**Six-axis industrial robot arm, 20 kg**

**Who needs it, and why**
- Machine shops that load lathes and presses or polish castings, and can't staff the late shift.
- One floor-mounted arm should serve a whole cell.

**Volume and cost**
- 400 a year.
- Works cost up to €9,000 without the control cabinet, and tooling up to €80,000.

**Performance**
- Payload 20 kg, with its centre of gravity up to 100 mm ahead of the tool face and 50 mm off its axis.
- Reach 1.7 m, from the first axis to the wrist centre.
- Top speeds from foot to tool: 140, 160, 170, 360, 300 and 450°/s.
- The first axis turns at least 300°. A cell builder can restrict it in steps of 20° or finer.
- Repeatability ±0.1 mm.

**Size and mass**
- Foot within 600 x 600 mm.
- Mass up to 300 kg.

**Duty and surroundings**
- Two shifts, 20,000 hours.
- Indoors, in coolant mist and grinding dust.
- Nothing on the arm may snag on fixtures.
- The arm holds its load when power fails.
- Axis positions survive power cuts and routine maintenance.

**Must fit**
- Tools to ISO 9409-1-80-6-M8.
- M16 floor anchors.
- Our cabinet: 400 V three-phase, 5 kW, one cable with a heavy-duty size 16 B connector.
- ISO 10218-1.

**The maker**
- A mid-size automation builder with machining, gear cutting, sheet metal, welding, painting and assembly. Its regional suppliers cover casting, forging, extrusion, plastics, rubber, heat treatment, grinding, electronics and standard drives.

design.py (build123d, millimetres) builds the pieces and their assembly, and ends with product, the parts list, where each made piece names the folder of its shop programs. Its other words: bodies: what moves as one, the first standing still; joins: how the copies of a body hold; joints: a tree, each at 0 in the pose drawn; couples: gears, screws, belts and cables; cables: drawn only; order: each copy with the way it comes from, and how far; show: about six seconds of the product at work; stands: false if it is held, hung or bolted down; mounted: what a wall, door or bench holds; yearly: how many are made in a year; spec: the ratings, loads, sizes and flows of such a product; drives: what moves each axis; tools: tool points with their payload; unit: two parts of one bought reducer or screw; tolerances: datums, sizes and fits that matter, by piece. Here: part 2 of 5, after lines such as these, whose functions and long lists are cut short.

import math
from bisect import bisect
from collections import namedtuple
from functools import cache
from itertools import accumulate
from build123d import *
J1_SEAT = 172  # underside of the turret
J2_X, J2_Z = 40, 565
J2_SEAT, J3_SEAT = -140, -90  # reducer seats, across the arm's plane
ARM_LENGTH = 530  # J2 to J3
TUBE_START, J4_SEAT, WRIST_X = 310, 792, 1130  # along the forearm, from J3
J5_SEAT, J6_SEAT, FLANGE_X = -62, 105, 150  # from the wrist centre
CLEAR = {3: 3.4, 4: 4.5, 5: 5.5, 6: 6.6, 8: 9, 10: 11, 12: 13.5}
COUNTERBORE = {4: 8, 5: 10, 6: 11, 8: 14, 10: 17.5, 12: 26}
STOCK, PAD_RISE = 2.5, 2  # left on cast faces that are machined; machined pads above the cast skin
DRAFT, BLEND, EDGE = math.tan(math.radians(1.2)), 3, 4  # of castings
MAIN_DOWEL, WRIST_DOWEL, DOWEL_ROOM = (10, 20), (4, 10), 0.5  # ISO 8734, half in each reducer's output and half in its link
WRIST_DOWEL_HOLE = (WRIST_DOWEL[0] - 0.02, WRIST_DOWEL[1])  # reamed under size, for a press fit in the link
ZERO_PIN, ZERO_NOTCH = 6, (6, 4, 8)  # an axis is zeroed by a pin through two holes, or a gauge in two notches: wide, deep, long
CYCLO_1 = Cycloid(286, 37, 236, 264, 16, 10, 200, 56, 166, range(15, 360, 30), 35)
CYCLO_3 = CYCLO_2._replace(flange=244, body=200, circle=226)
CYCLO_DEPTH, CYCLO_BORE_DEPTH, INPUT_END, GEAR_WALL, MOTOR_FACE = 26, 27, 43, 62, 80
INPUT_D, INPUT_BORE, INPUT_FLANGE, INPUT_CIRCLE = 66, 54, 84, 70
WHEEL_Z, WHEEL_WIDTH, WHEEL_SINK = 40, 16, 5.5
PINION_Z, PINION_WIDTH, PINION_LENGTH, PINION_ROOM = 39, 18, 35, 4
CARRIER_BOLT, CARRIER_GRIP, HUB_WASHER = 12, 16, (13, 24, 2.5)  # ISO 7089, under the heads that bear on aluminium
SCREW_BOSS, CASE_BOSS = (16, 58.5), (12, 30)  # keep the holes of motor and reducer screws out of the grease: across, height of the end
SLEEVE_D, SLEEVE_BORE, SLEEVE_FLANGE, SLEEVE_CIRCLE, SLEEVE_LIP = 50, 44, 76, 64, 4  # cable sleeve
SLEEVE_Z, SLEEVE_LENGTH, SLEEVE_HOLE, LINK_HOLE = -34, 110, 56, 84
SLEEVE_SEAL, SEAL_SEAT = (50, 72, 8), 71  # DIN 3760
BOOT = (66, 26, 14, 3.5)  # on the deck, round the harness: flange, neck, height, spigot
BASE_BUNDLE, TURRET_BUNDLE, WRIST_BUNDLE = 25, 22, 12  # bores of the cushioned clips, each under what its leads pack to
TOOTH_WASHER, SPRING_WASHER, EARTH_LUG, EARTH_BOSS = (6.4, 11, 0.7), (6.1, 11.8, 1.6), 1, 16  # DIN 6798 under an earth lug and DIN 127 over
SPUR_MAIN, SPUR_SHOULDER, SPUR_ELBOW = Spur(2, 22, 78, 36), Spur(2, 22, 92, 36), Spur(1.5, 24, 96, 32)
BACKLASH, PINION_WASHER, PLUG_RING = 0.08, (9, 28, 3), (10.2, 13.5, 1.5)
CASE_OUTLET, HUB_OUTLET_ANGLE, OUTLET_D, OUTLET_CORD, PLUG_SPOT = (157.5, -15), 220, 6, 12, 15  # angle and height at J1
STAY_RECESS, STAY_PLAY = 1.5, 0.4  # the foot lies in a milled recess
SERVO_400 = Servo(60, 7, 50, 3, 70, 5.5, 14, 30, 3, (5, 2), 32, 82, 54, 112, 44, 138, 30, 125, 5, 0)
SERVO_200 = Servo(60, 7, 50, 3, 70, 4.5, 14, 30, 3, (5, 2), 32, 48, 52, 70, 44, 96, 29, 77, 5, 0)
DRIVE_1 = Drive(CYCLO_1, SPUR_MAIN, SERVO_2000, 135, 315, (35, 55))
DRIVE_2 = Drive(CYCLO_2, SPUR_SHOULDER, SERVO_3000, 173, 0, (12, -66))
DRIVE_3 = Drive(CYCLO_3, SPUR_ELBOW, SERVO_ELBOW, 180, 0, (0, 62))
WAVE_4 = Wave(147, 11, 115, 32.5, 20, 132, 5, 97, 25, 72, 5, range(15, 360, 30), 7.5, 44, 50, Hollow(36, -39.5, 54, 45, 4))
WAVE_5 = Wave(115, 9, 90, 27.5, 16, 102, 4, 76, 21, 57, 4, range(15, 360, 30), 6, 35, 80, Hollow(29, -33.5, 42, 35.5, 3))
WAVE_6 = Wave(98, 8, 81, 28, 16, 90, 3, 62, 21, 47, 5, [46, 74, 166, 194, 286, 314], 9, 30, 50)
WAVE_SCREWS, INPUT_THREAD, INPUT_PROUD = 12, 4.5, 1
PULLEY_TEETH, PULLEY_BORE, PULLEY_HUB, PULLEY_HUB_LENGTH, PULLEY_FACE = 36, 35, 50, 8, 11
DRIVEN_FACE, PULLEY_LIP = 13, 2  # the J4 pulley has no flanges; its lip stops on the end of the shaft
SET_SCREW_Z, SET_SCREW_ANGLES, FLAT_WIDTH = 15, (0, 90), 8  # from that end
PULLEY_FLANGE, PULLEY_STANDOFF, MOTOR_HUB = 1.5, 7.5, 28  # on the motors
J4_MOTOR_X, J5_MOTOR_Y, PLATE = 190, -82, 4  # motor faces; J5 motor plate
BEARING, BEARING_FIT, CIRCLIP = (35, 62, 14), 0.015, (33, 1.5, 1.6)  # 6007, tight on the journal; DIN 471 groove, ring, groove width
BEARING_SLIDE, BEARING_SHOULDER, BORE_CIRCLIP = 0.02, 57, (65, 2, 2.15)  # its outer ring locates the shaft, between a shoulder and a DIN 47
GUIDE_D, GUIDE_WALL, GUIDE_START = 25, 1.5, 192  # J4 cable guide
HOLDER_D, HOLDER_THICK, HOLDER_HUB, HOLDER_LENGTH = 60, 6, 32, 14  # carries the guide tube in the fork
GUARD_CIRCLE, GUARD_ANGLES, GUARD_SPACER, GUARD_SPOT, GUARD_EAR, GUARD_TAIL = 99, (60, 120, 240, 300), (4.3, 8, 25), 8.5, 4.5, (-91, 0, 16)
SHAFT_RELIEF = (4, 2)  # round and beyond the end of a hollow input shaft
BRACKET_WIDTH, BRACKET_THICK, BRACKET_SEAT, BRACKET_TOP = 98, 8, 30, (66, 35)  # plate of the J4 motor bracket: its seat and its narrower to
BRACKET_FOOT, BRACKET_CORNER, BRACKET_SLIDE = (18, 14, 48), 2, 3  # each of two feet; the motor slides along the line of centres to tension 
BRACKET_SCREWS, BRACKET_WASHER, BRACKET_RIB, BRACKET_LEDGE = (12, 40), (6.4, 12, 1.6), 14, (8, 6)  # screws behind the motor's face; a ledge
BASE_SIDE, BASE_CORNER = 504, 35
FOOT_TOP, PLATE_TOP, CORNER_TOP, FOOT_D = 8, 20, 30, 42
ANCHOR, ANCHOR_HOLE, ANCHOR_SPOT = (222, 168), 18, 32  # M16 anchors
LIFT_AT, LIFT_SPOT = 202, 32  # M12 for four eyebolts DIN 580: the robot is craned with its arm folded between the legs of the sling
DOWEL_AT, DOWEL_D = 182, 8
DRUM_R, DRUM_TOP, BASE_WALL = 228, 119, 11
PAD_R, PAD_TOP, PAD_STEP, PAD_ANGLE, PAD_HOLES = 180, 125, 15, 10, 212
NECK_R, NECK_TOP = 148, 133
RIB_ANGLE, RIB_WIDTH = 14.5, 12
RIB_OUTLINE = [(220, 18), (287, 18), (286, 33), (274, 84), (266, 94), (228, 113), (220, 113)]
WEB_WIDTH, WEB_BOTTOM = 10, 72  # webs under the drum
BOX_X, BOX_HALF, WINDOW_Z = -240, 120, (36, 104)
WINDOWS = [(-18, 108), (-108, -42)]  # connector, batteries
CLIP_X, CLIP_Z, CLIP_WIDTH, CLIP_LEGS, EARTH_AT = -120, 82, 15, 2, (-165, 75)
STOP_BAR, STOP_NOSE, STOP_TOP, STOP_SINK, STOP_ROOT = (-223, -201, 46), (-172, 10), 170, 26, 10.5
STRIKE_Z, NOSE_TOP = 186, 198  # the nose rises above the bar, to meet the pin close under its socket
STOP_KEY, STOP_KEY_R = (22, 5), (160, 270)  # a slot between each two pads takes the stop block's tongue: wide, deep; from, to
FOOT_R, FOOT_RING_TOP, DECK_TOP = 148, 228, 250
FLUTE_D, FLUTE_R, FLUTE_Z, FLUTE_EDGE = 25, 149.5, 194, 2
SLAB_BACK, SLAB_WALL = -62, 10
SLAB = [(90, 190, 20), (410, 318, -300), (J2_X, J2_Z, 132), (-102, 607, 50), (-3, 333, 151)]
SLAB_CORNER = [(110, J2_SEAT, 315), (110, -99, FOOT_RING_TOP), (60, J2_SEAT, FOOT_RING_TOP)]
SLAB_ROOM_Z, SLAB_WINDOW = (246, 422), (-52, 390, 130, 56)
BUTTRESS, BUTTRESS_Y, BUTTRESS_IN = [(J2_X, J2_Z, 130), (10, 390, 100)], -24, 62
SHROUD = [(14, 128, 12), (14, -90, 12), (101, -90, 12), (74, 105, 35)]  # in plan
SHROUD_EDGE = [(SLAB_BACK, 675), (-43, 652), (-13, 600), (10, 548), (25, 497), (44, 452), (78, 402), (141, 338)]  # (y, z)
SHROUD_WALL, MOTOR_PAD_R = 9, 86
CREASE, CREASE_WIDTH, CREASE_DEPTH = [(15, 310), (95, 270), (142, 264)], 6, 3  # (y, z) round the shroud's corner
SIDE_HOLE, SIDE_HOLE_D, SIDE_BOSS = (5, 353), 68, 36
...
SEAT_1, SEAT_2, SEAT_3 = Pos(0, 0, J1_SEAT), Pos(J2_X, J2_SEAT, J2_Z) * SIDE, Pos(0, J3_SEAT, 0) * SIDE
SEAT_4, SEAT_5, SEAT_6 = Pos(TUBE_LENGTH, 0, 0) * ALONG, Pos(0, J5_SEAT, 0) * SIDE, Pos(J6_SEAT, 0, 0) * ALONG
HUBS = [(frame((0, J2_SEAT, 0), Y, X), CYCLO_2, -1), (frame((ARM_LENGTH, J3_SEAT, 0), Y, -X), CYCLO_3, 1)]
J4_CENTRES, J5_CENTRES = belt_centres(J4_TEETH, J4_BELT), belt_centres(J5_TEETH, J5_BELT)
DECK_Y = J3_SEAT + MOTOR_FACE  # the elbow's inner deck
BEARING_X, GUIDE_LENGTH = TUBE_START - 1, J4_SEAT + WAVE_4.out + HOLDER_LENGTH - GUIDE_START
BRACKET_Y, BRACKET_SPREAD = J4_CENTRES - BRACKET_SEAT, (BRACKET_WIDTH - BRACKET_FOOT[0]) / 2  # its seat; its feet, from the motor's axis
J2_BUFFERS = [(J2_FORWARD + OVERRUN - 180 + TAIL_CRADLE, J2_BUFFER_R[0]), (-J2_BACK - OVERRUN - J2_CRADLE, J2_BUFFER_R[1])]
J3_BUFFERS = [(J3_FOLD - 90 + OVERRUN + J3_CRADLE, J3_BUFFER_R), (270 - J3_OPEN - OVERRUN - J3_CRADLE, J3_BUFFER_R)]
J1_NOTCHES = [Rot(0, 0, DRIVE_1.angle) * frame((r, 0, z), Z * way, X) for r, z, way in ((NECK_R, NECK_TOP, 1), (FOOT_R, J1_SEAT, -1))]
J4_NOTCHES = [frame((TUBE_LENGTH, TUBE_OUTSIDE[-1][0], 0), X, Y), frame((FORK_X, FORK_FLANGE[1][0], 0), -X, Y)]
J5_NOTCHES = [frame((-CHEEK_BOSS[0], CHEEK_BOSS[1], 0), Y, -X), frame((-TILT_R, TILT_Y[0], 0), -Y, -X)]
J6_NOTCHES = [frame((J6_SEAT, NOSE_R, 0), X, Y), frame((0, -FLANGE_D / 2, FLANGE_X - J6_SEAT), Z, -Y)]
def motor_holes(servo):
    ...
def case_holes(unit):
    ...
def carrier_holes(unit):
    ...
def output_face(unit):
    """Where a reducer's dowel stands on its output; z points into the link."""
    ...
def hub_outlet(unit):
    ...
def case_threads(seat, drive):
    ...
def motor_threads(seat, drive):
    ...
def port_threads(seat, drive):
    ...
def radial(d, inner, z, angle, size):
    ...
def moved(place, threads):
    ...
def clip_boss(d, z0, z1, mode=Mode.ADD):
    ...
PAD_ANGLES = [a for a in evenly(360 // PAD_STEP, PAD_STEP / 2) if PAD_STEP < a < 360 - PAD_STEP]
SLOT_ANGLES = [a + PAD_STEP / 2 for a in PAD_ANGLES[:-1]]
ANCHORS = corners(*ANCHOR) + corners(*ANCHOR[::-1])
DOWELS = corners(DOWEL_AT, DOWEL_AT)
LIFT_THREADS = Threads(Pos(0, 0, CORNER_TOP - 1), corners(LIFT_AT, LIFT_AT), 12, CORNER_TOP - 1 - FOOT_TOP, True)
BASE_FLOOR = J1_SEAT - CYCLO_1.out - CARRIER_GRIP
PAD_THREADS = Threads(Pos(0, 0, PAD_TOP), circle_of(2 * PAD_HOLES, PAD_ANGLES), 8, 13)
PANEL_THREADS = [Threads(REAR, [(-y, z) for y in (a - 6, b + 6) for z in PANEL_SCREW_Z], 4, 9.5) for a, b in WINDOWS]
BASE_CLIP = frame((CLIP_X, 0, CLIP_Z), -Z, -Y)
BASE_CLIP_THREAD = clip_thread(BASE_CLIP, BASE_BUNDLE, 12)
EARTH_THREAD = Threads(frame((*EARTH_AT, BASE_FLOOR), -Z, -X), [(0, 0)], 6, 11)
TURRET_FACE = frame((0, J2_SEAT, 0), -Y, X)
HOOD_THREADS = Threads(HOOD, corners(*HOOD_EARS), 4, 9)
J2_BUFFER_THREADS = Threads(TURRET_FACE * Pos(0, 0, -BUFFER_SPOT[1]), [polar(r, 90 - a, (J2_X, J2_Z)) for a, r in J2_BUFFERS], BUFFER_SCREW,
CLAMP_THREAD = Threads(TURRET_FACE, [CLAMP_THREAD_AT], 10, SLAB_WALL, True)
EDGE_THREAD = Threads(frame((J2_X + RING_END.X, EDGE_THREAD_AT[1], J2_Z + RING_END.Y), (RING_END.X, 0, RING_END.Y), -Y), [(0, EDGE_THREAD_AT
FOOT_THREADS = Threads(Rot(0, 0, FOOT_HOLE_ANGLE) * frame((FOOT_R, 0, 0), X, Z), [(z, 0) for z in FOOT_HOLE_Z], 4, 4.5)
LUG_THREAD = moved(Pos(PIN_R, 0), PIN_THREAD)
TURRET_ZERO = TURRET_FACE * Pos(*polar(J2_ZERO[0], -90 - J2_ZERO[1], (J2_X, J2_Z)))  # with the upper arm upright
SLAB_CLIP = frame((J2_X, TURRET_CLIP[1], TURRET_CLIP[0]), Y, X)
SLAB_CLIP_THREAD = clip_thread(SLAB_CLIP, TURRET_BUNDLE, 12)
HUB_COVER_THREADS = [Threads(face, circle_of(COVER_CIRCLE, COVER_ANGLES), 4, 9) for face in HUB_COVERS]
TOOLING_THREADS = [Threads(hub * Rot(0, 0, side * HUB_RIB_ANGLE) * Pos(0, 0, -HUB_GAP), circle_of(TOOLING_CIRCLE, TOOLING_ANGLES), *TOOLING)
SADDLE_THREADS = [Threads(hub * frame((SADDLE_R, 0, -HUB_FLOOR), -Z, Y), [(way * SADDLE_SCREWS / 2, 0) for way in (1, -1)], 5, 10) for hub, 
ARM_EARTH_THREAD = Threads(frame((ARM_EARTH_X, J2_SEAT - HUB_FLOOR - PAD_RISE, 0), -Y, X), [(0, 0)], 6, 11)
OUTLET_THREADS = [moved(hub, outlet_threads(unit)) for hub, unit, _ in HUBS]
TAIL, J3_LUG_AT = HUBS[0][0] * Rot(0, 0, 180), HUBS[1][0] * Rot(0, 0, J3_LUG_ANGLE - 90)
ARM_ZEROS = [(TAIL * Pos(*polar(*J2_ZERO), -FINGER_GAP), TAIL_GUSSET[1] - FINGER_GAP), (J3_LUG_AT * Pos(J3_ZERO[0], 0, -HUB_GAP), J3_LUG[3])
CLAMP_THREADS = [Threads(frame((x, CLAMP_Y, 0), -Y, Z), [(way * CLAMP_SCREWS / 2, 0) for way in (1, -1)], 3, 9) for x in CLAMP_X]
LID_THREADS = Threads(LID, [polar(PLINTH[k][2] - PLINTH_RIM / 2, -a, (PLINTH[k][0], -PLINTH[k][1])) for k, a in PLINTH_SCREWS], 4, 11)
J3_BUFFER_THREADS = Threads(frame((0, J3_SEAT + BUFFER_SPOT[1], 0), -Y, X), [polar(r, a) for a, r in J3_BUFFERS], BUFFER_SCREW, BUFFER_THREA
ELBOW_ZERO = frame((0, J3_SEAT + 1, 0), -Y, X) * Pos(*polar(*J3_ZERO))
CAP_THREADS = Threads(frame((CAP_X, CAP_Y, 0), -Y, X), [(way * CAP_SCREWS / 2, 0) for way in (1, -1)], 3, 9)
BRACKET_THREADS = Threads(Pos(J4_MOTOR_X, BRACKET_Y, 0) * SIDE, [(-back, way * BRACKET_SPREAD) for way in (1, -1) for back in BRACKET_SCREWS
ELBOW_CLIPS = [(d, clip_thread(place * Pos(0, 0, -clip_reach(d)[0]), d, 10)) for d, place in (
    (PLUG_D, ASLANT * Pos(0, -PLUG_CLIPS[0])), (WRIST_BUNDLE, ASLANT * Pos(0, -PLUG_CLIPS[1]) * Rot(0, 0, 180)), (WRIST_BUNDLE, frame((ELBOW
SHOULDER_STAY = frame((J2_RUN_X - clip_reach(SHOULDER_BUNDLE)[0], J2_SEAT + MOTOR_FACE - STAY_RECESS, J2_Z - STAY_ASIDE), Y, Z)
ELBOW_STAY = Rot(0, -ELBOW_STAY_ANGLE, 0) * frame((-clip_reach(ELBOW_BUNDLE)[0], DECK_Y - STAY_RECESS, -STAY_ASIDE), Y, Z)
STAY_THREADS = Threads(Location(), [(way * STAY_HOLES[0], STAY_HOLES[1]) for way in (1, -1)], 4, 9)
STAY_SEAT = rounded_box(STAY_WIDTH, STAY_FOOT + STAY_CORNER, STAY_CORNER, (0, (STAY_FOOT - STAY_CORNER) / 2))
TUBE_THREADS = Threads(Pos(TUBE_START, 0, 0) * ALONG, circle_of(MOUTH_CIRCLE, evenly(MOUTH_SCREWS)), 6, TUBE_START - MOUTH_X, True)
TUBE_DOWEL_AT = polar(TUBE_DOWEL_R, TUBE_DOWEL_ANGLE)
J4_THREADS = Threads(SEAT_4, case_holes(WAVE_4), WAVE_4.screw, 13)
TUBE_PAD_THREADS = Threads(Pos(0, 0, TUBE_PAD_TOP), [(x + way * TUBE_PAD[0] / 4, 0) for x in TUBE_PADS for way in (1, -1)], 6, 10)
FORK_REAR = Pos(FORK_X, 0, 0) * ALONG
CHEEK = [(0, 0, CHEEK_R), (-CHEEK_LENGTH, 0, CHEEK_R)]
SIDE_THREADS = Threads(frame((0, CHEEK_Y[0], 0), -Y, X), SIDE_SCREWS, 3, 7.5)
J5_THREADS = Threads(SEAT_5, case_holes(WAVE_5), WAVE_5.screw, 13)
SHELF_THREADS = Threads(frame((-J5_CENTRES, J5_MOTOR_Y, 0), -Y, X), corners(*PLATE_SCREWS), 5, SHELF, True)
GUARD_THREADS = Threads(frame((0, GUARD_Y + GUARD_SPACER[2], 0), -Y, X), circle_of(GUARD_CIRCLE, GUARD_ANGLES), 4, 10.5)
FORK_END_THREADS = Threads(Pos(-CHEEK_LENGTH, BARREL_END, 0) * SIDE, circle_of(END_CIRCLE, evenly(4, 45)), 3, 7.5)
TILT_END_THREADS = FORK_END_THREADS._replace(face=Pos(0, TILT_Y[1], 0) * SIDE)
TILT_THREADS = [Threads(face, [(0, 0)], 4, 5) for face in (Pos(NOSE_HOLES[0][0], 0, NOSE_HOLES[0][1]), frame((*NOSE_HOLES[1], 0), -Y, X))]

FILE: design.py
J6_THREADS = Threads(SEAT_6, case_holes(WAVE_6), WAVE_6.screw, 9)
TOOL_THREADS = Threads(Pos(0, 0, FLANGE_X - J6_SEAT), circle_of(TOOL_CIRCLE, evenly(6)), 8, 12)
NOSE_THREADS = [Threads(frame((-PIN_R, way * STOP_NOSE[1], STRIKE_Z), Y * way, X), [(0, 0)], 6, 2 * STOP_NOSE[1], True) for way in (1, -1)]


# ================================================================ tapped holes of the drives
def carrier_threads(unit):
    return Threads(Pos(0, 0, -unit.out) * FLIP, carrier_holes(unit), CARRIER_BOLT, 22)


def output_threads(unit):
    return Threads(Pos(0, 0, unit.out), carrier_holes(unit), unit.bolt, unit.thread)


def input_threads(unit):
    return Threads(Pos(0, 0, unit.hollow.end) * FLIP, circle_of(unit.hollow.circle, evenly(6, 30)), unit.hollow.screw, INPUT_THREAD)


def shaft_thread(servo):
    return Threads(Pos(0, 0, -servo.shaft_length) * FLIP, [(0, 0)], 8, 16)


INPUT_THREADS = Threads(Pos(0, 0, INPUT_END), circle_of(INPUT_CIRCLE, evenly(6)), 5, 10)
SLEEVE_THREADS = Threads(Pos(0, 0, SLEEVE_Z + SLEEVE_LIP) * FLIP, circle_of(SLEEVE_CIRCLE, evenly(3, 60)), 4, 10)
PULLEY_THREADS = [radial(PULLEY_HUB, PULLEY_BORE, PULLEY_LIP + SET_SCREW_Z, a, 5) for a in SET_SCREW_ANGLES]
MOTOR_PULLEY_THREAD = radial(MOTOR_HUB, SERVO_400.shaft, -PULLEY_STANDOFF - PULLEY_HUB_LENGTH / 2, 90, 4)
FLANGE_HOLES = Threads(FLIP, motor_holes(SERVO_400), 5, SERVO_400.flange, True)  # plain, for screws with nuts
CASE_OUTLET_THREAD = radial(CYCLO_1.flange - 2, CYCLO_1.carrier, *CASE_OUTLET[::-1], 10)._replace(pitch=1)
GEARHEAD_THREADS = Threads(Pos(0, 0, -WAVE_6.depth) * FLIP, motor_holes(SERVO_200), 4, 11)


# ================================================================ castings: each is a skin, less its cored room, less what is machined
def gear_room(drive, wide):
    """The cored room of a reducer and its spur pair, above the seat."""
    r, neck = drive.reducer.body / 2 - STOCK, SLEEVE_HOLE / 2 - 2 * STOCK
    upper = [(r, 32), (wide, 37, 4), (wide, GEAR_WALL, 6)]
    with BuildPart() as room:
        add(turned([(0, -10), (r, -10), *upper, (neck, GEAR_WALL), (neck, MOTOR_FACE + 10), (0, MOTOR_FACE + 10)]))
        with Locations(motor_at(drive)):
            rod(pinion_room(drive), CYCLO_BORE_DEPTH - 1, MOTOR_FACE + 10)
        holes(circle_of(drive.servo.circle, evenly(4, 45 + drive.clock), motor_at(drive)), *SCREW_BOSS, MOTOR_FACE)
        holes(case_holes(drive.reducer), *CASE_BOSS, 0)
    return room.part


def machine_drive(seat, drive):
    """Reducer seat, seal seat and motor seat of a main joint."""
    with Locations(seat):
        add(turned([(0, -1), (drive.reducer.body / 2 + 2, -1), (drive.reducer.body / 2, 1), (drive.reducer.body / 2, CYCLO_BORE_DEPTH), (0, CYCLO_BORE_DEPTH)]), mode=Mode.SUBTRACT)
        bore(SLEEVE_SEAL[1], GEAR_WALL - 1, SEAL_SEAT)
        bore(SLEEVE_HOLE, GEAR_WALL, MOTOR_FACE + 1)
        holes([motor_at(drive)], drive.servo.pilot, MOTOR_FACE - drive.servo.spigot - 0.5, MOTOR_FACE + 1)
    for threads in (case_threads, motor_threads, port_threads):
        tap(threads(seat, drive))


def stay_seat(stay):
    """The recess and the two blind screw holes for a harness stay's foot."""
    with Locations(stay):
        add(prism(STAY_SEAT, level, (0, STAY_PLAY / 2), (STAY_RECESS + 1, STAY_PLAY / 2)), mode=Mode.SUBTRACT)
    tap(moved(stay, STAY_THREADS))


def pad_outline():
    """One of the pads that the J1 stop block can stand on."""
    return [(*polar(r, way * PAD_ANGLE / 2 - way * math.degrees(2 / r)), 2) for r, way in ((PAD_R + 2, -1), (DRUM_R - 2.5, -1), (DRUM_R - 2.5, 1), (PAD_R + 2, 1))]


@cache
def base_skin():
    half, out = BASE_SIDE / 2, (DRUM_TOP - PLATE_TOP) * DRAFT
    edge = [(half - 3, BASE_CORNER + 1 - half), (half - 3, half - BASE_CORNER - 1), (half - BASE_CORNER - 1, half - 3)]
    square = [(*polar(math.hypot(x, y), math.degrees(math.atan2(y, x)) + a), 3) for a in evenly(4) for x, y in edge[1:]]
    with BuildPart() as base:
        add(prism(square, level, (FOOT_TOP, 0), (CORNER_TOP, (FOOT_TOP - CORNER_TOP) * DRAFT)))
        dip = [(*polar(r, way * (45 - RIB_ANGLE)), 2) for r, way in ((60, 1), (60, -1), (400, -1), (400, 1))]
        with Locations(*[Rot(0, 0, a) for a in evenly(4)]):  # the plate is thinner between the corners
            add(prism(dip, level, (PLATE_TOP, -1), (CORNER_TOP + 1, 0)), mode=Mode.SUBTRACT)
        add(turned([(0, FOOT_TOP + 1), (DRUM_R + out + 8, FOOT_TOP + 1), (DRUM_R + out + 8, PLATE_TOP - 1), (DRUM_R + out, PLATE_TOP + 1, 6),
                    (DRUM_R, DRUM_TOP), (NECK_R + 1, DRUM_TOP, 9), (NECK_R, NECK_TOP), (0, NECK_TOP)]))
        with Locations(*[Rot(0, 0, a) for a in PAD_ANGLES]):
            add(prism(pad_outline(), level, (DRUM_TOP - 1, 0.3), (PAD_TOP, 0)))
        with BuildPart(mode=Mode.PRIVATE) as rib:
            add(plate(RIB_OUTLINE, Plane.XZ, -RIB_WIDTH, RIB_WIDTH))
            add(plate([(-RIB_WIDTH / 2 - 1, 0), (RIB_WIDTH / 2 + 1, 0), (RIB_WIDTH / 2 - 2, PAD_TOP), (2 - RIB_WIDTH / 2, PAD_TOP)], Plane.YZ, 0, 300), mode=Mode.INTERSECT)
            fillet([e for e in rib.edges() if e.center().X > DRUM_R and e.center().Z > PLATE_TOP and abs(e.center().Y) > 1], 2.5)
        with Locations(*[Rot(0, 0, a + way * RIB_ANGLE) for a in evenly(4, 45) for way in (1, -1)]):
            add(rib.part)
        add(prism(rounded_box(60, 2 * BOX_HALF, 3, (BOX_X + 30, 0)), level, PLATE_TOP - 1, PAD_TOP - PAD_RISE))  # connector box
        with Locations(*ANCHORS):
            Cone(FOOT_D / 2 - 1, FOOT_D / 2, FOOT_TOP, align=UP)
    return base.part


@cache
def base_room(stock=0):
    r, ceiling = DRUM_R - BASE_WALL + 1, DRUM_TOP - BASE_WALL
    hub, hole = CYCLO_1.carrier / 2, LINK_HOLE / 2
    with BuildPart() as room:
        add(turned([(0, -10), (r + 2, -10), (r, ceiling - 14), (r - 14, ceiling), (NECK_R - 6, ceiling), (NECK_R - 14, ceiling + 8), (hub + 16, ceiling + 8), (hub + 8, BASE_FLOOR),
                    (hole, BASE_FLOOR), (hole, NECK_TOP + 10), (0, NECK_TOP + 10)]))
        block((BOX_X + BASE_WALL + 3, -150), (BASE_WALL + 1 - BOX_HALF, BOX_HALF - BASE_WALL - 1), (PLATE_TOP + 2, WINDOW_Z[1]))
        for ys in WINDOWS:
            block((BOX_X - 10, BOX_X + 20), ys, WINDOW_Z)
        with Locations(*[Rot(0, 0, a) for a in evenly(8, 22.5) if abs(a - 180) > 30]):
            block((hub + 6, r + 5), (-WEB_WIDTH / 2, WEB_WIDTH / 2), (WEB_BOTTOM, NECK_TOP), Mode.SUBTRACT)
        with Locations(BASE_CLIP):
            clip_boss(BASE_BUNDLE, CLIP_Z - NECK_TOP, 0, Mode.SUBTRACT)
        holes([EARTH_AT], EARTH_BOSS, BASE_FLOOR - stock, DRUM_TOP)
    return room.part


def make_base():
    with BuildPart() as base:
        add(base_skin())
        add(base_room(), mode=Mode.SUBTRACT)
        r = CYCLO_1.carrier / 2
        add(turned([(0, J1_SEAT - CYCLO_1.out), (r, J1_SEAT - CYCLO_1.out), (r, NECK_TOP - 1), (r + 2, NECK_TOP + 1), (0, NECK_TOP + 1)]), mode=Mode.SUBTRACT)
        holes(carrier_holes(CYCLO_1), CLEAR[CARRIER_BOLT], BASE_FLOOR - 1, NECK_TOP)
        holes(ANCHORS, ANCHOR_HOLE, -1, CORNER_TOP)
        holes(ANCHORS, ANCHOR_SPOT, CORNER_TOP - 2, CORNER_TOP + 1)
        holes(DOWELS, DOWEL_D, 0, CORNER_TOP + 1)
        holes(LIFT_THREADS.points, LIFT_SPOT, CORNER_TOP - 1, CORNER_TOP + 1)
        with Locations(*[Rot(0, 0, a) for a in SLOT_ANGLES]):
            block(STOP_KEY_R, (-STOP_KEY[0] / 2, STOP_KEY[0] / 2), (PAD_TOP - STOP_KEY[1], PAD_TOP), Mode.SUBTRACT)
        dowel_slot(SEAT_1 * output_face(CYCLO_1) * FLIP, MAIN_DOWEL)
        zero_notch(J1_NOTCHES[0])
        for threads in (PAD_THREADS, *PANEL_THREADS, BASE_CLIP_THREAD, EARTH_THREAD, LIFT_THREADS):
            tap(threads)
    return base.part


def shroud_side():
    """All that lies under the shroud's sloping edge."""
    with BuildPart() as side:
        with BuildSketch(Plane.YZ.offset(-20)):
            with BuildLine():
                Spline(*SHROUD_EDGE)
                Polyline(SHROUD_EDGE[-1], (SHROUD_EDGE[-1][0], FOOT_RING_TOP), (SLAB_BACK, FOOT_RING_TOP), SHROUD_EDGE[0])
            make_face()
        extrude(amount=150, dir=X)
    return side.part


def slab_facet():
    a, b, c = map(Vector, SLAB_CORNER)
    return Plane(a, z_dir=(b - a).cross(c - a))


def turret_pads():
    """The machined pads round each motor, in the coordinates of the J1 and J2 seats."""
    x, y = DRIVE_2.port
    return ([(*motor_at(DRIVE_1), MOTOR_PAD_R), (0, 0, BOOT[0] / 2 + 3), (*DRIVE_1.port, 14)],
            [(x, y, 14), (20, 0, 16), (x, -y, 14), *rounded_box(HOOD_SIDE + 4, 2 * HOOD_EARS[1] + 16, 24, motor_at(DRIVE_2))[:3]])


@cache
def turret_skin():
    taper = (J2_SEAT - SLAB_BACK) * DRAFT
    with BuildPart() as slab:
        add(prism(SLAB, across, (SLAB_BACK, 0), (J2_SEAT, taper)))
        fillet(slab.faces().sort_by(Axis.Y)[0].edges(), EDGE)
        split(bisect_by=level(FOOT_RING_TOP))
        split(bisect_by=slab_facet())
    with BuildPart() as crease:
        add(plate(CREASE + [(y, z + CREASE_WIDTH) for y, z in CREASE[::-1]], Plane.YZ, SHROUD[3][0] - 10, 2 * SHROUD[3][0]))
        add(prism(SHROUD, level, (FOOT_RING_TOP, -CREASE_DEPTH), (J2_Z, -CREASE_DEPTH)), mode=Mode.SUBTRACT)
    with BuildPart() as shroud:
        add(prism(SHROUD, level, FOOT_RING_TOP, J2_Z + 130))
        add(prism([(-40, *SHROUD[0][1:]), (-40, *SHROUD[1][1:]), *SHROUD[2:]], level, (DECK_TOP, -SHROUD_WALL), (J2_Z + 131, -SHROUD_WALL)), mode=Mode.SUBTRACT)
        add(shroud_side(), mode=Mode.INTERSECT)
        fillet([edge for face in shroud.faces().filter_by(GeomType.EXTRUSION) for edge in face.edges() if edge.length > SHROUD_WALL + 1], BLEND)
        add(crease.part, mode=Mode.SUBTRACT)
    with BuildPart() as buttress:
        add(prism(BUTTRESS, across, (SLAB_BACK, 0), (BUTTRESS_Y, -BUTTRESS_IN)))
        split(bisect_by=Plane.YZ.offset(SHROUD[2][0] + 6))
    with BuildPart() as deck:
        add(prism([(*motor_at(DRIVE_1), MOTOR_PAD_R + 3), (0, 0, FOOT_R - SLAB_WALL)], level, FOOT_RING_TOP, DECK_TOP))
        split(bisect_by=Plane.YZ.offset(SHROUD[2][0] + 5), keep=Keep.BOTTOM)
    with BuildPart() as gusset:
        toe, rise = LUG_GUSSET
        add(plate([(LUG[0][0], LUG_TOP - 1), (toe, LUG_TOP - 1), (LUG[0][0], LUG_TOP + rise)], Plane.XZ, -FOOT_R, FOOT_R))
        add(prism(LUG, level, (LUG_TOP - 1, -BLEND - 1), (LUG_TOP + rise, -BLEND - 2)), mode=Mode.INTERSECT)
    with BuildPart() as turret:
        rod(2 * FOOT_R, J1_SEAT, FOOT_RING_TOP)
        with Locations(*circle_of(2 * FLUTE_R, evenly(CYCLO_1.count))):
            bore(FLUTE_D, FLUTE_Z, FOOT_RING_TOP)
        fillet(turret.edges().filter_by(Axis.Z).group_by(Axis.Z)[-1], FLUTE_EDGE)
        add(slab.part)
        add(shroud.part)
        add(buttress.part)
        add(deck.part)
        add(cup(LUG, FOOT_RING_TOP, LUG_TOP, BLEND))
        add(gusset.part)
        add(prism([(-40, *SHROUD[0][1:]), (-40, -40, 12), (SHROUD[2][0], -40, 12), SHROUD[3]], level, (DECK_TOP, -SHROUD_WALL - 1), (LUG_TOP + LUG_GUSSET[1], -SHROUD_WALL - 1)), mode=Mode.SUBTRACT)
        for seat, circles in zip((SEAT_1, SEAT_2), turret_pads()):
            with Locations(seat):
                add(prism(circles, level, MOTOR_FACE - 3, MOTOR_FACE))
        for (a, r), back in zip(J2_BUFFERS, (J2_SEAT + BUFFER_BOSS[1], SLAB_BACK)):  # bosses of the buffers
            plan = [(*polar(r, 90 - a, (J2_X, J2_Z)), BUFFER_BOSS[0] / 2), (*polar(r - 40, 90 - a, (J2_X, J2_Z)), BUFFER_BOSS[0] / 2 + 10)]
            add(prism(plan, across, (back, (back - J2_SEAT) * DRAFT), (J2_SEAT, 0)))
        with Locations(SLAB_CLIP):
            clip_boss(TURRET_BUNDLE, SLAB_BACK - TURRET_CLIP[1] - 1, 0)
    return turret.part


@cache
def turret_room():
    with BuildPart() as room:
        add(prism(SLAB, across, (SLAB_BACK - SLAB_WALL, -SLAB_WALL - 2), (J2_SEAT + SLAB_WALL, -SLAB_WALL - 2)))
        block((-200, 200), (J2_SEAT, 0), SLAB_ROOM_Z, Mode.INTERSECT)
        split(bisect_by=slab_facet().offset(SLAB_WALL))
        with Locations(TURRET_FACE * Pos(*SIDE_HOLE)):
            bore(SIDE_HOLE_D + 20, -SIDE_BOSS, 0)
            r = SIDE_HOLE_D / 2
            add(turned([(0, -SIDE_BOSS - 1), (r, -SIDE_BOSS - 1), (r, 0, BLEND), (r + EDGE, 0), (r + EDGE, 10), (0, 10)]))
        x, z, width, height = SLAB_WINDOW
        add(prism(rounded_box(width, height, 20, (x, z)), across, SLAB_BACK - SLAB_WALL - 1, SLAB_BACK + 1))
        with Locations(SEAT_1):
            add(gear_room(DRIVE_1, FOOT_R - 23))
            block((SHROUD[2][0] - 2, FOOT_R), (-FOOT_R, FOOT_R), (FOOT_RING_TOP - J1_SEAT - SLAB_WALL, MOTOR_FACE), Mode.SUBTRACT)
        with Locations(SEAT_2):
            add(gear_room(DRIVE_2, SLAB[2][2] - 14))
            add(prism(rounded_box(90, 190, 34, (-128, 30)), level, 36, GEAR_WALL - 4))
        with Locations(*seats(J2_BUFFER_THREADS, BUFFER_SPOT[1])):
            bore(POST_D, -BUFFER_BOSS[1], 0)
    return room.part

def make_turret():
    with BuildPart() as turret:
        add(turret_skin())
        add(turret_room(), mode=Mode.SUBTRACT)
        machine_drive(SEAT_1, DRIVE_1)
        machine_drive(SEAT_2, DRIVE_2)
        stay_seat(SHOULDER_STAY)
        holes([(PIN_R, 0)], PIN_SHANK, FOOT_RING_TOP - 1, LUG_TOP + 1)
        holes([(PIN_R, 0)], PIN_SPOT[0], LUG_TOP - PIN_SPOT[1], LUG_TOP + 1)
        with Locations(*seats(J2_BUFFER_THREADS)):
            bore(BUFFER_SPOT[0], 0, BUFFER_SPOT[1])
        with Locations(TURRET_ZERO):
            bore(ZERO_PIN, -ZERO_NOTCH[2], 0)
        zero_notch(J1_NOTCHES[1])
        for threads in (HOOD_THREADS, J2_BUFFER_THREADS, CLAMP_THREAD, EDGE_THREAD, SLAB_CLIP_THREAD, LUG_THREAD, FOOT_THREADS):
            tap(threads)
    return turret.part


def arm_plan():
    half = ARM_LENGTH / 2
    sweep_r = (half ** 2 + WAIST ** 2 - HUB_R ** 2) / (2 * (HUB_R - WAIST))
    return [(0, 0, HUB_R), (half, -WAIST - sweep_r, -sweep_r), (ARM_LENGTH, 0, HUB_R), (half, WAIST + sweep_r, -sweep_r)]


def arm_side(inset=0, hubs=False):
    """The bowed side view of the upper arm; with hubs, only its outer face bounds it."""
    outside, inside = [(x, y + inset) for x, y in ARM_OUTSIDE], [(x, y - inset) for x, y in ARM_INSIDE]
    first, last = outside[0], outside[-1]
    with BuildPart() as side:
        with BuildSketch(level(-2 * HUB_R)):
            with BuildLine():
                Spline(*outside)
                if hubs:
                    Polyline(last, (last[0], 0), (first[0], 0), first)
                else:
                    Spline(*inside, tangents=((1, 0), (1, 0.3)))
                    Polyline(last, (last[0], inside[-1][1]), inside[-1])
                    Polyline(inside[0], (first[0], inside[0][1]), first)
            make_face()
        extrude(amount=4 * HUB_R, dir=Z)
    return side.part


def arm_bevels(inset=0):
    r = BEVEL_R + inset * 1.2
    cone = turned([(0, -20), (r + 20 / BEVEL_SLOPE, -20), (r - 70 / BEVEL_SLOPE, 70), (0, 70)])
    with Locations(*[frame((BEVEL_X, BEVEL_Y, way * (BEVEL_HALF + BEVEL_R)), Y, Z * way) for way in (1, -1)]):
        add(cone, mode=Mode.SUBTRACT)


def stop_lug(reach, root, tip, thick):
    start = HUB_R - 10
    half = tip + (root - tip) * (reach - 4 - start) / (reach + 6 - HUB_R)
    plan = [(start + 2, 2 - half, 2), (reach - 2, 2 - tip, 2), (reach - 2, tip - 2, 2), (start + 2, half - 2, 2)]
    return prism(plan, level, (-HUB_GAP - thick, -0.4), (ARM_PARTING - J2_SEAT, 0), (-HUB_GAP, -0.3))


def finger(plan, root, tip=-FINGER_GAP, cradles=()):
    """A drafted post; at each cradle it is hollowed to fit a buffer."""
    with BuildPart() as post:
        add(prism(plan, level, (root, (-FINGER_GAP - root) * FINGER_TAPER), (tip, (-FINGER_GAP - tip) * FINGER_TAPER)))
        for at in cradles:
            add(prism([(*at, BUFFER_D / 2)], level, (-HUB_GAP, 0), (0, HUB_GAP * DRAFT)), mode=Mode.SUBTRACT)
    return post.part


def tail_plan(inner, last, outer=TAIL_FINGER[1]):
    return [(*polar(r, a), TAIL_CORNER) for r, a in ((inner, TAIL_ANGLES[0]), (outer, TAIL_ANGLES[0]), (outer, TAIL_ANGLES[1]), (inner, last))]


def tail_gusset():
    root = ARM_PARTING - J2_SEAT
    with BuildPart() as gusset:
        loft([level(root) * outline(tail_plan(*TAIL_WEB), (-FINGER_GAP - root) * FINGER_TAPER), level(-TAIL_GUSSET[1]) * outline(tail_plan(*TAIL_WEB, TAIL_GUSSET[0]))], ruled=True)
    return gusset.part


@cache
def arm_skin():
    deep = 100
    with BuildPart() as arm:
        add(prism(arm_plan(), across, (ARM_PARTING - deep, -deep * DRAFT), (ARM_PARTING, 0), (ARM_PARTING + deep, -deep * DRAFT)))
        add(arm_side(), mode=Mode.INTERSECT)
        fillet(arm.faces().sort_by(Axis.Y)[0].edges(), BLEND)
        arm_bevels()
        fillet(arm.edges(Select.NEW), BEVEL_EDGE)
        with Locations(HUBS[1][0]):
            add(turned([(0, -60), (HUB_R - 0.8, -60), (HUB_R - 1.8, -HUB_GAP), (0, -HUB_GAP)]))
        with BuildPart(mode=Mode.PRIVATE) as keel:
            add(plate(KEEL, Plane.XY, -KEEL_HALF - 4, KEEL_HALF + 4))
            add(plate([(ARM_PARTING, -KEEL_HALF - 3), (-120, -KEEL_HALF), (-120, KEEL_HALF), (ARM_PARTING, KEEL_HALF + 3)], Plane.YZ, 0, ARM_LENGTH), mode=Mode.INTERSECT)
        add(keel.part)
        for x in CLAMP_X:
            add(prism([(x, z, r) for z, _, r in obround(*CLAMP_SIZE)], across, (CLAMP_Y + 16, 2), (CLAMP_Y, 1)))
            fillet(arm.edges(Select.NEW), BLEND)
        with Locations(TAIL):  # stop lugs, and the fingers that meet the buffers
            add(stop_lug(*J2_LUG))
            add(finger(tail_plan(*TAIL_WEB), ARM_PARTING - J2_SEAT, -HUB_GAP - 1))
            add(tail_gusset())
            add(finger(tail_plan(TAIL_FINGER[0], TAIL_ANGLES[1]), -HUB_GAP - 1, cradles=[polar(J2_BUFFER_R[0], TAIL_CRADLE)]))
        with Locations(J3_LUG_AT):
            add(stop_lug(*J3_LUG))
        with Locations(HUBS[0][0]):
            add(finger([(*polar(J2_BUFFER_R[1], way * J2_FINGER[0]), J2_FINGER[1]) for way in (1, -1)], ARM_PARTING - J2_SEAT, cradles=[polar(J2_BUFFER_R[1], -J2_CRADLE)]))
        with Locations(HUBS[1][0]):
            add(finger([(*polar(J3_BUFFER_R, way * J3_FINGER[0]), J3_FINGER[1]) for way in (1, -1)], -3 * HUB_GAP, cradles=[polar(J3_BUFFER_R, way * J3_CRADLE) for way in (1, -1)]))
            add(finger([(J3_BUFFER_R, 0, J3_WEB), (HUB_R - 5, 0, J3_WEB)], -3 * HUB_GAP, -HUB_GAP - 1))
    return arm.part


@cache
def arm_room(stock=0):
    with BuildPart() as room:
        add(prism(arm_plan(), across, (-270, -ARM_WALL - 1), (-100, -ARM_WALL - 1)))
        add(arm_side(ARM_WALL), mode=Mode.INTERSECT)
        arm_bevels(ARM_WALL)
        with Locations(*[hub for hub, *_ in HUBS]):
            bore(2 * (RECESS_R + ARM_WALL), -200, 0)
        for way in (WAY_J2, WAY_J3):
            add(plate(way, Plane.XY, -WAY_HALF, WAY_HALF))
        for (hub, unit, side), cover in zip(HUBS, HUB_COVER_THREADS):
            with BuildPart(mode=Mode.PRIVATE) as recess:
                with Locations(hub):
                    add(turned([(0, 0), (unit.carrier / 2 - STOCK, 0), (unit.carrier / 2 - STOCK, STOCK - unit.out), (LINK_HOLE / 2, STOCK - unit.out), (LINK_HOLE / 2, -HUB_FLOOR),
                                (RECESS_R - 4, -HUB_FLOOR), (RECESS_R, -HUB_FLOOR - 4), (RECESS_R, -160), (0, -160)]))
                with Locations(*seats(cover)):
                    bore(COVER_BOSS, HUB_FLOOR - COVER_SEAT - 1, 0)
                with Locations(hub * Rot(0, 0, side * HUB_RIB_ANGLE)):
                    top = -COVER_SEAT - COVER_THICK
                    add(plate([(HUB_RIB[0], 1 - HUB_FLOOR), (HUB_RIB[0], top), (RECESS_R - 22, top - 4), (RECESS_R + 1, top - 28), (RECESS_R + 1, 1 - HUB_FLOOR)], Plane.XZ, -HUB_RIB[1] / 2, HUB_RIB[1] / 2),
                        mode=Mode.SUBTRACT)
            add(recess.part)
        with Locations(ARM_EARTH_THREAD.face):
            bore(EARTH_BOSS, -2 * PAD_RISE, stock)
    return room.part


def make_upper_arm():
    with BuildPart() as arm:
        add(arm_skin())
        add(arm_room(), mode=Mode.SUBTRACT)
        for hub, unit, _ in HUBS:
            r = unit.carrier / 2
            with Locations(hub):
                add(turned([(0, -unit.out), (r, -unit.out), (r, -HUB_GAP - 1), (r + 2, 1 - HUB_GAP), (0, 1 - HUB_GAP)]), mode=Mode.SUBTRACT)
                holes(carrier_holes(unit), CLEAR[CARRIER_BOLT], -HUB_FLOOR, -unit.out)
                holes(carrier_holes(unit), COUNTERBORE[CARRIER_BOLT], -HUB_FLOOR - 1, -unit.out - CARRIER_GRIP)
                holes([hub_outlet(unit)], PLUG_SPOT, -HUB_FLOOR - 1, -unit.out - CARRIER_GRIP)
            dowel_slot(hub * output_face(unit) * FLIP, MAIN_DOWEL)
        for face, depth in ARM_ZEROS:
            with Locations(face):
                bore(ZERO_PIN, -depth, 0)
        for threads in (*HUB_COVER_THREADS, *CLAMP_THREADS, *OUTLET_THREADS, *SADDLE_THREADS, *TOOLING_THREADS, ARM_EARTH_THREAD):
            tap(threads)
    return arm.part


@cache
def elbow_skin():
    with BuildPart() as plinth:
        add(prism(PLINTH, across, *PLINTH_Y))
        for way in (1, -1):
            split(bisect_by=Plane((0, PLINTH_Y[0], 0), z_dir=(0, 1, way * DRAFT)))
    with BuildPart() as facet:
        add(prism(FACET, across, (FACET_Y[0] - 1, 0), (FACET_Y[1], FACET_FLANK)))
        for way in (1, -1):
            split(bisect_by=Plane((0, FACET_Y[0] - 0.5, 0), z_dir=(0, 1, -way * DRAFT)))
    with BuildPart() as elbow:
        add(flowing(ELBOW, barrel=ELBOW_END[0]))
        with Locations(SEAT_3):
            add(turned(ELBOW_RING))
            with Locations(motor_at(DRIVE_3)):  # bulge round the pinion
                rod(pinion_room(DRIVE_3) + 26, 18, MOTOR_FACE - 5)
        with Locations(ALONG):
            add(turned([(0, MOUTH_X), (MOUTH_R - 6, MOUTH_X), (MOUTH_R, MOUTH_X + 5, 5), (MOUTH_R, TUBE_START), (0, TUBE_START)]))
        add(plinth.part)
        fillet(elbow.edges(Select.NEW), EDGE)
        add(facet.part)
        add(prism(obround(*CAP_SIZE, (CAP_X, 0)), across, (CAP_Y + 14, 4), (CAP_Y, 1)))
        with Locations(*seats(J3_BUFFER_THREADS, BUFFER_SPOT[1])):
            rod(BUFFER_BOSS[0], -BUFFER_BOSS[1], 0)
        a, r = J3_BUFFERS[1]
        add(prism([(*polar(r, a), BUFFER_BOSS[0] / 2 - 1), (*polar(r - 50, a), BUFFER_BOSS[0] / 2 + 12)], across, J3_SEAT + 2, J3_SEAT + BUFFER_BOSS[1] - 1))
        for way in (1, -1):
            z = J3_BUFFER_THREADS.points[0][1] + way * sum(SIDE_LUG_Z) / 2
            add(prism(rounded_box(SIDE_LUG_X[1] - SIDE_LUG_X[0], SIDE_LUG_Z[1] - SIDE_LUG_Z[0], 5, (sum(SIDE_LUG_X) / 2 - 3, z)), across, (J3_SEAT + 1, 0), (J3_SEAT + 24, 2)))
        for x, y, top, length, width in ELBOW_PADS:
            add(pad(x, y, top, length, width, top - math.copysign(24 if y else 16, top)))
    return elbow.part


def elbow_pads():
    """The machined pads on the deck, for motor and grease plug, in the coordinates of the J3 seat."""
    return [rounded_box(*ELBOW_MOTOR_PAD, motor_at(DRIVE_3)), [(*DRIVE_3.port, 10)]]


def bracket_rib(stock):
    """A rib under the J4 motor bracket, with a ledge at its front, in the coordinates of the bracket's screws."""
    start, end = -BRACKET_FOOT[2], BRACKET_THICK + BRACKET_LEDGE[0]
    with BuildPart() as rib:
        add(prism(rounded_box(end - start, BRACKET_RIB, BRACKET_CORNER, ((start + end) / 2, 0)), level, J3_SEAT - BRACKET_Y, BRACKET_LEDGE[1]))
        block((start, BRACKET_THICK - stock), (-BRACKET_RIB, BRACKET_RIB), (stock, BRACKET_LEDGE[1]), Mode.SUBTRACT)
    return rib.part


@cache
def elbow_room(stock=0):
    deck = DECK_Y - PAD_RISE
    with BuildPart() as room:
        add(flowing(ELBOW, ELBOW_WALL, ELBOW_END[0]))
        split(bisect_by=Plane.YZ.offset(MOUTH_X), keep=Keep.BOTTOM)
        block((-200, 0), (-100, deck), (-130, 130), Mode.SUBTRACT)
        with Locations(SEAT_3):
            bore(2 * GEAR_CASE_R, 0, MOTOR_FACE - PAD_RISE)
            holes([(x, y) for x, y in case_holes(CYCLO_3) if x > GEAR_ROOM_R], SCREW_BOSS[0], 0, CASE_BOSS[1])  # bosses over the reducer's two front screws
        with Locations(seats(LID_THREADS)[0]):
            bore(LID_BOSS[0], -LID_BOSS[1], 0)
        add(prism(PLINTH, across, (deck, -ELBOW_WALL), (PLINTH_Y[1] - 20, -ELBOW_WALL), (PLINTH_Y[1] - 14, -PLINTH_RIM), (PLINTH_Y[1] + 10, -PLINTH_RIM)))
        with Locations(BRACKET_THREADS.face):
            with Locations((0, BRACKET_SPREAD), (0, -BRACKET_SPREAD)):
                add(bracket_rib(stock), mode=Mode.SUBTRACT)
        for d, threads in ELBOW_CLIPS:
            with Locations(threads.face):
                clip_boss(d, deck - 1 - threads.face.position.Y, stock, Mode.SUBTRACT)
        with Locations(ELBOW_STAY):
            add(prism(STAY_SEAT, level, (-PAD_RISE, BLEND), (STAY_RECESS, BLEND)), mode=Mode.SUBTRACT)
        with Locations(*seats(J3_BUFFER_THREADS, BUFFER_SPOT[1])):
            bore(POST_D, -BUFFER_BOSS[1], 0)
        with Locations(SEAT_3):
            for circles in elbow_pads():
                add(prism(circles, level, MOTOR_FACE - 2 * PAD_RISE, MOTOR_FACE + stock), mode=Mode.SUBTRACT)
            add(gear_room(DRIVE_3, GEAR_ROOM_R))
        with Locations(ALONG):
            rod(MOUTH_D - 2 * STOCK, MOUTH_X - 5, TUBE_START + 10)
        with Locations(CAP_THREADS.face):
            rod(CAP_HOLE, -20, 10)
    return room.part


def make_elbow_housing():
    with BuildPart() as elbow:
        add(elbow_skin())
        add(elbow_room(), mode=Mode.SUBTRACT)
        machine_drive(SEAT_3, DRIVE_3)
        stay_seat(ELBOW_STAY)
        with Locations(ALONG):
            r = MOUTH_D / 2
            add(turned([(0, MOUTH_X - 1), (r, MOUTH_X - 1), (r, TUBE_START - 1), (r + 2, TUBE_START + 1), (0, TUBE_START + 1)]), mode=Mode.SUBTRACT)
            holes([TUBE_DOWEL_AT], TUBE_DOWEL[0], TUBE_START - 9, TUBE_START)
        with Locations(*seats(J3_BUFFER_THREADS)):
            bore(BUFFER_SPOT[0], 0, BUFFER_SPOT[1])
        with Locations(ELBOW_ZERO):
            bore(ZERO_PIN, -ZERO_NOTCH[2], 0)
        for threads in (LID_THREADS, J3_BUFFER_THREADS, CAP_THREADS, BRACKET_THREADS, *(clip for _, clip in ELBOW_CLIPS), TUBE_THREADS):
            tap(threads)
    return elbow.part


@cache
def tube_skin():
    with BuildPart() as tube:
        with Locations(ALONG):
            r = MOUTH_D / 2 - 0.02
            add(turned([(0, -TUBE_SPIGOT), (r - 1, -TUBE_SPIGOT), (r, 1 - TUBE_SPIGOT), (r, 0), *TUBE_OUTSIDE, (0, TUBE_LENGTH)]))
        for x in TUBE_PADS:
            add(pad(x, 0, TUBE_PAD_TOP, *TUBE_PAD, 50))
            fillet(tube.edges(Select.NEW), BLEND)
        for way in (1, -1):
            add(pad(MARK_X, 0, way * MARK[2], *MARK[:2], way * 74))
    return tube.part


@cache
def tube_room():
    with BuildPart() as room:
        with Locations(ALONG):
            add(turned([(0, -20), (TUBE_INSIDE[0][0], -20), *TUBE_INSIDE, (TUBE_INSIDE[-1][0], TUBE_LENGTH + 10), (0, TUBE_LENGTH + 10)]))
    return room.part


def make_forearm_tube():
    with BuildPart() as tube:
        add(tube_skin())
        add(tube_room(), mode=Mode.SUBTRACT)
        with Locations(ALONG):
            r, end = WAVE_4.body / 2, TUBE_LENGTH
            add(turned([(0, end - WAVE_4.depth), (r, end - WAVE_4.depth), (r, end - 1), (r + 2, end + 1), (0, end + 1)]), mode=Mode.SUBTRACT)
            r, end, start = (BEARING[1] + BEARING_SLIDE) / 2, -TUBE_SPIGOT, BEARING_X - TUBE_START
            add(turned([(0, end - 1), (r + 1.5, end - 1), (r, end + 0.5), (r, start + BEARING[2]), (0, start + BEARING[2])]), mode=Mode.SUBTRACT)
            bore(BORE_CIRCLIP[0], start - BORE_CIRCLIP[2], start)  # DIN 472
            bore(BEARING_SHOULDER, start, TUBE_GRIP)
            bore(TUBE_SEAT_D, TUBE_GRIP, TUBE_GRIP + 6)
            holes(TUBE_THREADS.points, CLEAR[TUBE_THREADS.size], 0, TUBE_GRIP)
            holes([TUBE_DOWEL_AT], TUBE_DOWEL[0], 0, 8)
        zero_notch(J4_NOTCHES[0])
        for threads in (J4_THREADS, TUBE_PAD_THREADS):
            tap(threads)
    return tube.part


@cache
def fork_skin():
    with BuildPart() as fork:
        add(prism(CHEEK, across, (CHEEK_Y[0], -CHEEK_EDGE), (CHEEK_CREASE, 0), (CHEEK_Y[1] - 4, 0), (CHEEK_Y[1] + 1, -3)))
        for way in (1, -1):
            split(bisect_by=Plane((0, CHEEK_Y[1], 0), z_dir=(0, -1, -way * DRAFT)))
        with Locations(SIDE):
            rod(2 * CHEEK_BOSS[0], CHEEK_Y[1] - 3, CHEEK_BOSS[1])
        with Locations(FORK_REAR):
            add(turned(FORK_FLANGE))
        fillet(fork.edges(Select.NEW), BLEND)
        with Locations(Pos(-CHEEK_LENGTH, 0, 0) * SIDE):
            add(turned([(0, CHEEK_Y[1] - 5), (BARREL_R, CHEEK_Y[1] - 5), (BARREL_R, BARREL_END, 11), (0, BARREL_END)]))
        with Locations(ALONG):
            rod(PORT_BOSS, -CHEEK_LENGTH, PORT_X)
        add(pad(*FORK_PAD, -60))
        fillet(fork.edges(Select.NEW), BLEND)
        add(pad(*FORK_MARK, 84))
    return fork.part


@cache
def fork_room(stock=0):  # the mouth is milled, to pass the cable guard
    shelf, inner, mouth = J5_MOTOR_Y - 2, BARREL_R - FORK_WALL, CHEEK_MOUTH - stock - CHEEK_R
    with BuildPart() as room:
        add(prism(CHEEK, across, (CHEEK_Y[0] - 10, mouth), (CHEEK_Y[0] + CHEEK_RIM - stock, mouth), (CHEEK_Y[0] + CHEEK_RIM + 7, CHEEK_ROOM - CHEEK_R),
                  (CHEEK_Y[1] - FORK_WALL - 1, CHEEK_ROOM - CHEEK_R)))
        with Locations(SEAT_5):
            bore(2 * CHEEK_ROOM + 6, CHEEK_CREASE - J5_SEAT, 20)
            rod(WAVE_5.body - 2 * STOCK, -30, 25)
            rod(WAVE_5.flange + 2 - 2 * STOCK, STOCK, 25)
        block((-2 * CHEEK_LENGTH, -J5_CENTRES + SHELF_HOLE[1]), (shelf, 0), (-CHEEK_R, CHEEK_R), Mode.SUBTRACT)
        with Locations(Pos(-CHEEK_LENGTH, 0, 0) * SIDE):
            add(turned([(0, J5_MOTOR_Y + SHELF), (inner, J5_MOTOR_Y + SHELF), (inner, BARREL_END - 18), (inner - 7, BARREL_END - 11), (END_MOUTH / 2, BARREL_END - 11), (END_MOUTH / 2, BARREL_END + 10), (0, BARREL_END + 10)]))
        back, front, half = SHELF_HOLE
        add(prism(rounded_box(front + 6 - back, 2 * half, 6, (-J5_CENTRES + (front + 6 + back) / 2, 0)), across, shelf - 1, CHEEK_Y[1] - FORK_WALL - 1))
        with Locations(FORK_REAR):
            add(turned([(0, -10), (FORK_HOLE / 2, -10), (FORK_HOLE / 2, FORK_FLOOR + 2), (FORK_NECK_BORE / 2 - 10, FORK_FLOOR + 2), (FORK_NECK_BORE / 2, FORK_FLOOR + 12), (FORK_NECK_BORE / 2, 120), (0, 120)]))
        with Locations(ALONG):
            rod(PORT_D, -CHEEK_LENGTH, PORT_X + 10)
    return room.part


def make_wrist_fork():
    with BuildPart() as fork:
        add(fork_skin())
        add(fork_room(), mode=Mode.SUBTRACT)
        with Locations(FORK_REAR):
            r, deep = WAVE_4.output / 2, J4_SEAT + WAVE_4.out - WRIST_X - FORK_X
            add(turned([(0, -1), (r + 1.5, -1), (r, 0.5), (r, deep), (0, deep)]), mode=Mode.SUBTRACT)
            bore(HOLDER_D, deep, deep + HOLDER_THICK)
            bore(FORK_SEAT_D, FORK_FLOOR, FORK_FLOOR + 3)
            holes(carrier_holes(WAVE_4), CLEAR[WAVE_4.bolt], 0, FORK_FLOOR)
        with Locations(SEAT_5):
            r = WAVE_5.body / 2
            add(turned([(0, -30), (r, -30), (r, -1), (r + 1, 0), (WAVE_5.flange / 2 + 1, 0), (WAVE_5.flange / 2 + 1, 16), (0, 16)]), mode=Mode.SUBTRACT)
        with Locations(SHELF_THREADS.face):
            bore(SHELF_SEAT, 0, 3)
        with Locations(*seats(GUARD_THREADS)):
            bore(GUARD_SPOT, 0, 2)
        dowel_hole(Pos(J4_SEAT - WRIST_X, 0, 0) * ALONG * output_face(WAVE_4) * FLIP, WRIST_DOWEL_HOLE)
        zero_notch(J4_NOTCHES[1])
        zero_notch(J5_NOTCHES[0])
        for threads in (SIDE_THREADS, J5_THREADS, SHELF_THREADS, FORK_END_THREADS, GUARD_THREADS):
            tap(threads)
    return fork.part


@cache
def tilt_skin():
    near, far = TILT_Y
    with BuildPart() as tilt:
        with Locations(SIDE):
            add(turned([(0, near), (TILT_R, near, 2), (TILT_R, far, 4), (0, far)]))
        add(flowing(NOSE))
        fillet(tilt.edges(Select.NEW), EDGE)
        with Locations(ALONG):
            add(turned([(0, NOSE_RING - 6), (NOSE_R - 6, NOSE_RING - 6), (NOSE_R, NOSE_RING), (NOSE_R, J6_SEAT), (0, J6_SEAT)]))
    return tilt.part

@cache
def tilt_room():
    inner, far = TILT_R - FORK_WALL, TILT_Y[1]
    with BuildPart() as room:
        with Locations(ALONG):
            rod(2 * NOSE_ROOM, 0, J6_SEAT - WAVE_6.depth)
        split(bisect_by=across(TILT_FLOOR), keep=Keep.BOTTOM)
        with Locations(ALONG):
            rod(WAVE_6.body - 2 * STOCK, J6_SEAT - WAVE_6.depth, J6_SEAT + 10)
        with Locations(SIDE):
            add(turned([(0, TILT_FLOOR), (inner - 4, TILT_FLOOR), (inner, TILT_FLOOR + 4), (inner, far - 17), (inner - 6, far - 11), (END_MOUTH / 2, far - 11), (END_MOUTH / 2, far + 10), (0, far + 10)]))
    return room.part


def make_tilt_housing():
    with BuildPart() as tilt:
        add(tilt_skin())
        add(tilt_room(), mode=Mode.SUBTRACT)
        with Locations(SIDE):
            r, face = WAVE_5.output / 2, J5_SEAT + WAVE_5.out
            add(turned([(0, TILT_Y[0] - 1), (r + 1.5, TILT_Y[0] - 1), (r, TILT_Y[0] + 0.5), (r, face), (0, face)]), mode=Mode.SUBTRACT)
            bore(WAVE_5.shaft + SHAFT_RELIEF[0], face, face + SHAFT_RELIEF[1])
            bore(GUIDE_D, face, TILT_FLOOR + 1)
            holes(carrier_holes(WAVE_5), CLEAR[WAVE_5.bolt], face, TILT_FLOOR)
            holes(carrier_holes(WAVE_5), COUNTERBORE[WAVE_5.bolt], TILT_SINK, TILT_FLOOR + 1)
        with Locations(SEAT_6):
            r = WAVE_6.body / 2
            add(turned([(0, -WAVE_6.depth - 1), (r, -WAVE_6.depth - 1), (r, -0.5), (r + 1.5, 1), (0, 1)]), mode=Mode.SUBTRACT)
        dowel_hole(SEAT_5 * output_face(WAVE_5) * FLIP, WRIST_DOWEL_HOLE)
        zero_notch(J5_NOTCHES[1])
        zero_notch(J6_NOTCHES[0])
        for threads in (J6_THREADS, TILT_END_THREADS, *TILT_THREADS):
            tap(threads)
    return tilt.part


# ================================================================ gears, shafts and pulleys
def gear_outline(module, teeth, backlash=BACKLASH, addendum=1, dedendum=1.25):
    """Involute teeth of 20 degrees, the first on the x axis. Their flanks stay as hobbed, with backlash for the hardening"""
    pitch = module * teeth / 2
    base, root, tip = pitch * math.cos(math.radians(20)), pitch - dedendum * module, pitch + addendum * module

    def half(r):
        roll = math.acos(min(1, base / r))
        return math.degrees((math.pi * module - 2 * backlash) / (4 * pitch) + math.tan(math.radians(20)) - math.radians(20) - math.tan(roll) + roll)

    start = max(base, root)
    radii = (start, (2 * start + tip) / 3, tip)
    with BuildLine() as tooth:
        for way in (1, -1):
            ThreePointArc(*(polar(r, way * half(r)) for r in radii))
            if start > root:
                Line(*(polar(r, way * half(start)) for r in (root, start)))
        ThreePointArc(*(polar(tip, way * half(tip)) for way in (-1, 0, 1)))
        ThreePointArc(*(polar(root, a) for a in (half(start), 180 / teeth, 360 / teeth - half(start))))
    return Face(Wire([Rot(0, 0, a) * edge for a in evenly(teeth) for edge in tooth.edges()]))


def keyway(servo, z0, z1):
    """DIN 6885, on the x axis."""
    width, height = servo.key
    block((0, keyway_reach(servo)), (-width / 2, width / 2), (z0, z1), Mode.SUBTRACT)


def keyway_reach(servo):
    return servo.shaft / 2 + servo.key[1] + 0.3


def pinion(drive):
    with BuildPart() as part:
        extrude(gear_outline(drive.spur.module, drive.spur.pinion), amount=PINION_WIDTH, dir=Z)
        r, hole = drive.spur.hub / 2, drive.servo.shaft / 2
        add(turned([(0, PINION_WIDTH), (r, PINION_WIDTH), (r, PINION_LENGTH - 1), (r - 1, PINION_LENGTH), (0, PINION_LENGTH)]))
        add(turned([(0, 0), (hole, 0), (hole, PINION_LENGTH - 0.8), (hole + 0.8, PINION_LENGTH), (0, PINION_LENGTH)]), mode=Mode.SUBTRACT)
        keyway(drive.servo, 0, PINION_LENGTH)
    return part.part


def wheel_bore():
    r, deep = INPUT_FLANGE / 2, INPUT_END - WHEEL_Z
    return [(r + 0.5, 0), (r, 0.5), (r, deep), (INPUT_BORE / 2, deep), (INPUT_BORE / 2, WHEEL_WIDTH)]


def gear_wheel(spur):
    with BuildPart() as wheel:
        extrude(gear_outline(spur.module, spur.wheel), amount=WHEEL_WIDTH, dir=Z)
        add(turned([(0, 0), *wheel_bore(), (0, WHEEL_WIDTH)]), mode=Mode.SUBTRACT)
        holes(INPUT_THREADS.points, CLEAR[INPUT_THREADS.size], 0, WHEEL_WIDTH)
        holes(INPUT_THREADS.points, COUNTERBORE[INPUT_THREADS.size], WHEEL_WIDTH - WHEEL_SINK, WHEEL_WIDTH)
    return wheel.part


@cache
def make_main_pinion():
    return pinion(DRIVE_1)


def make_elbow_pinion():
    return pinion(DRIVE_3)


def make_main_gear_wheel():
    return gear_wheel(SPUR_MAIN)


def make_shoulder_gear_wheel():
    return gear_wheel(SPUR_SHOULDER)


def make_elbow_gear_wheel():
    return gear_wheel(SPUR_ELBOW)
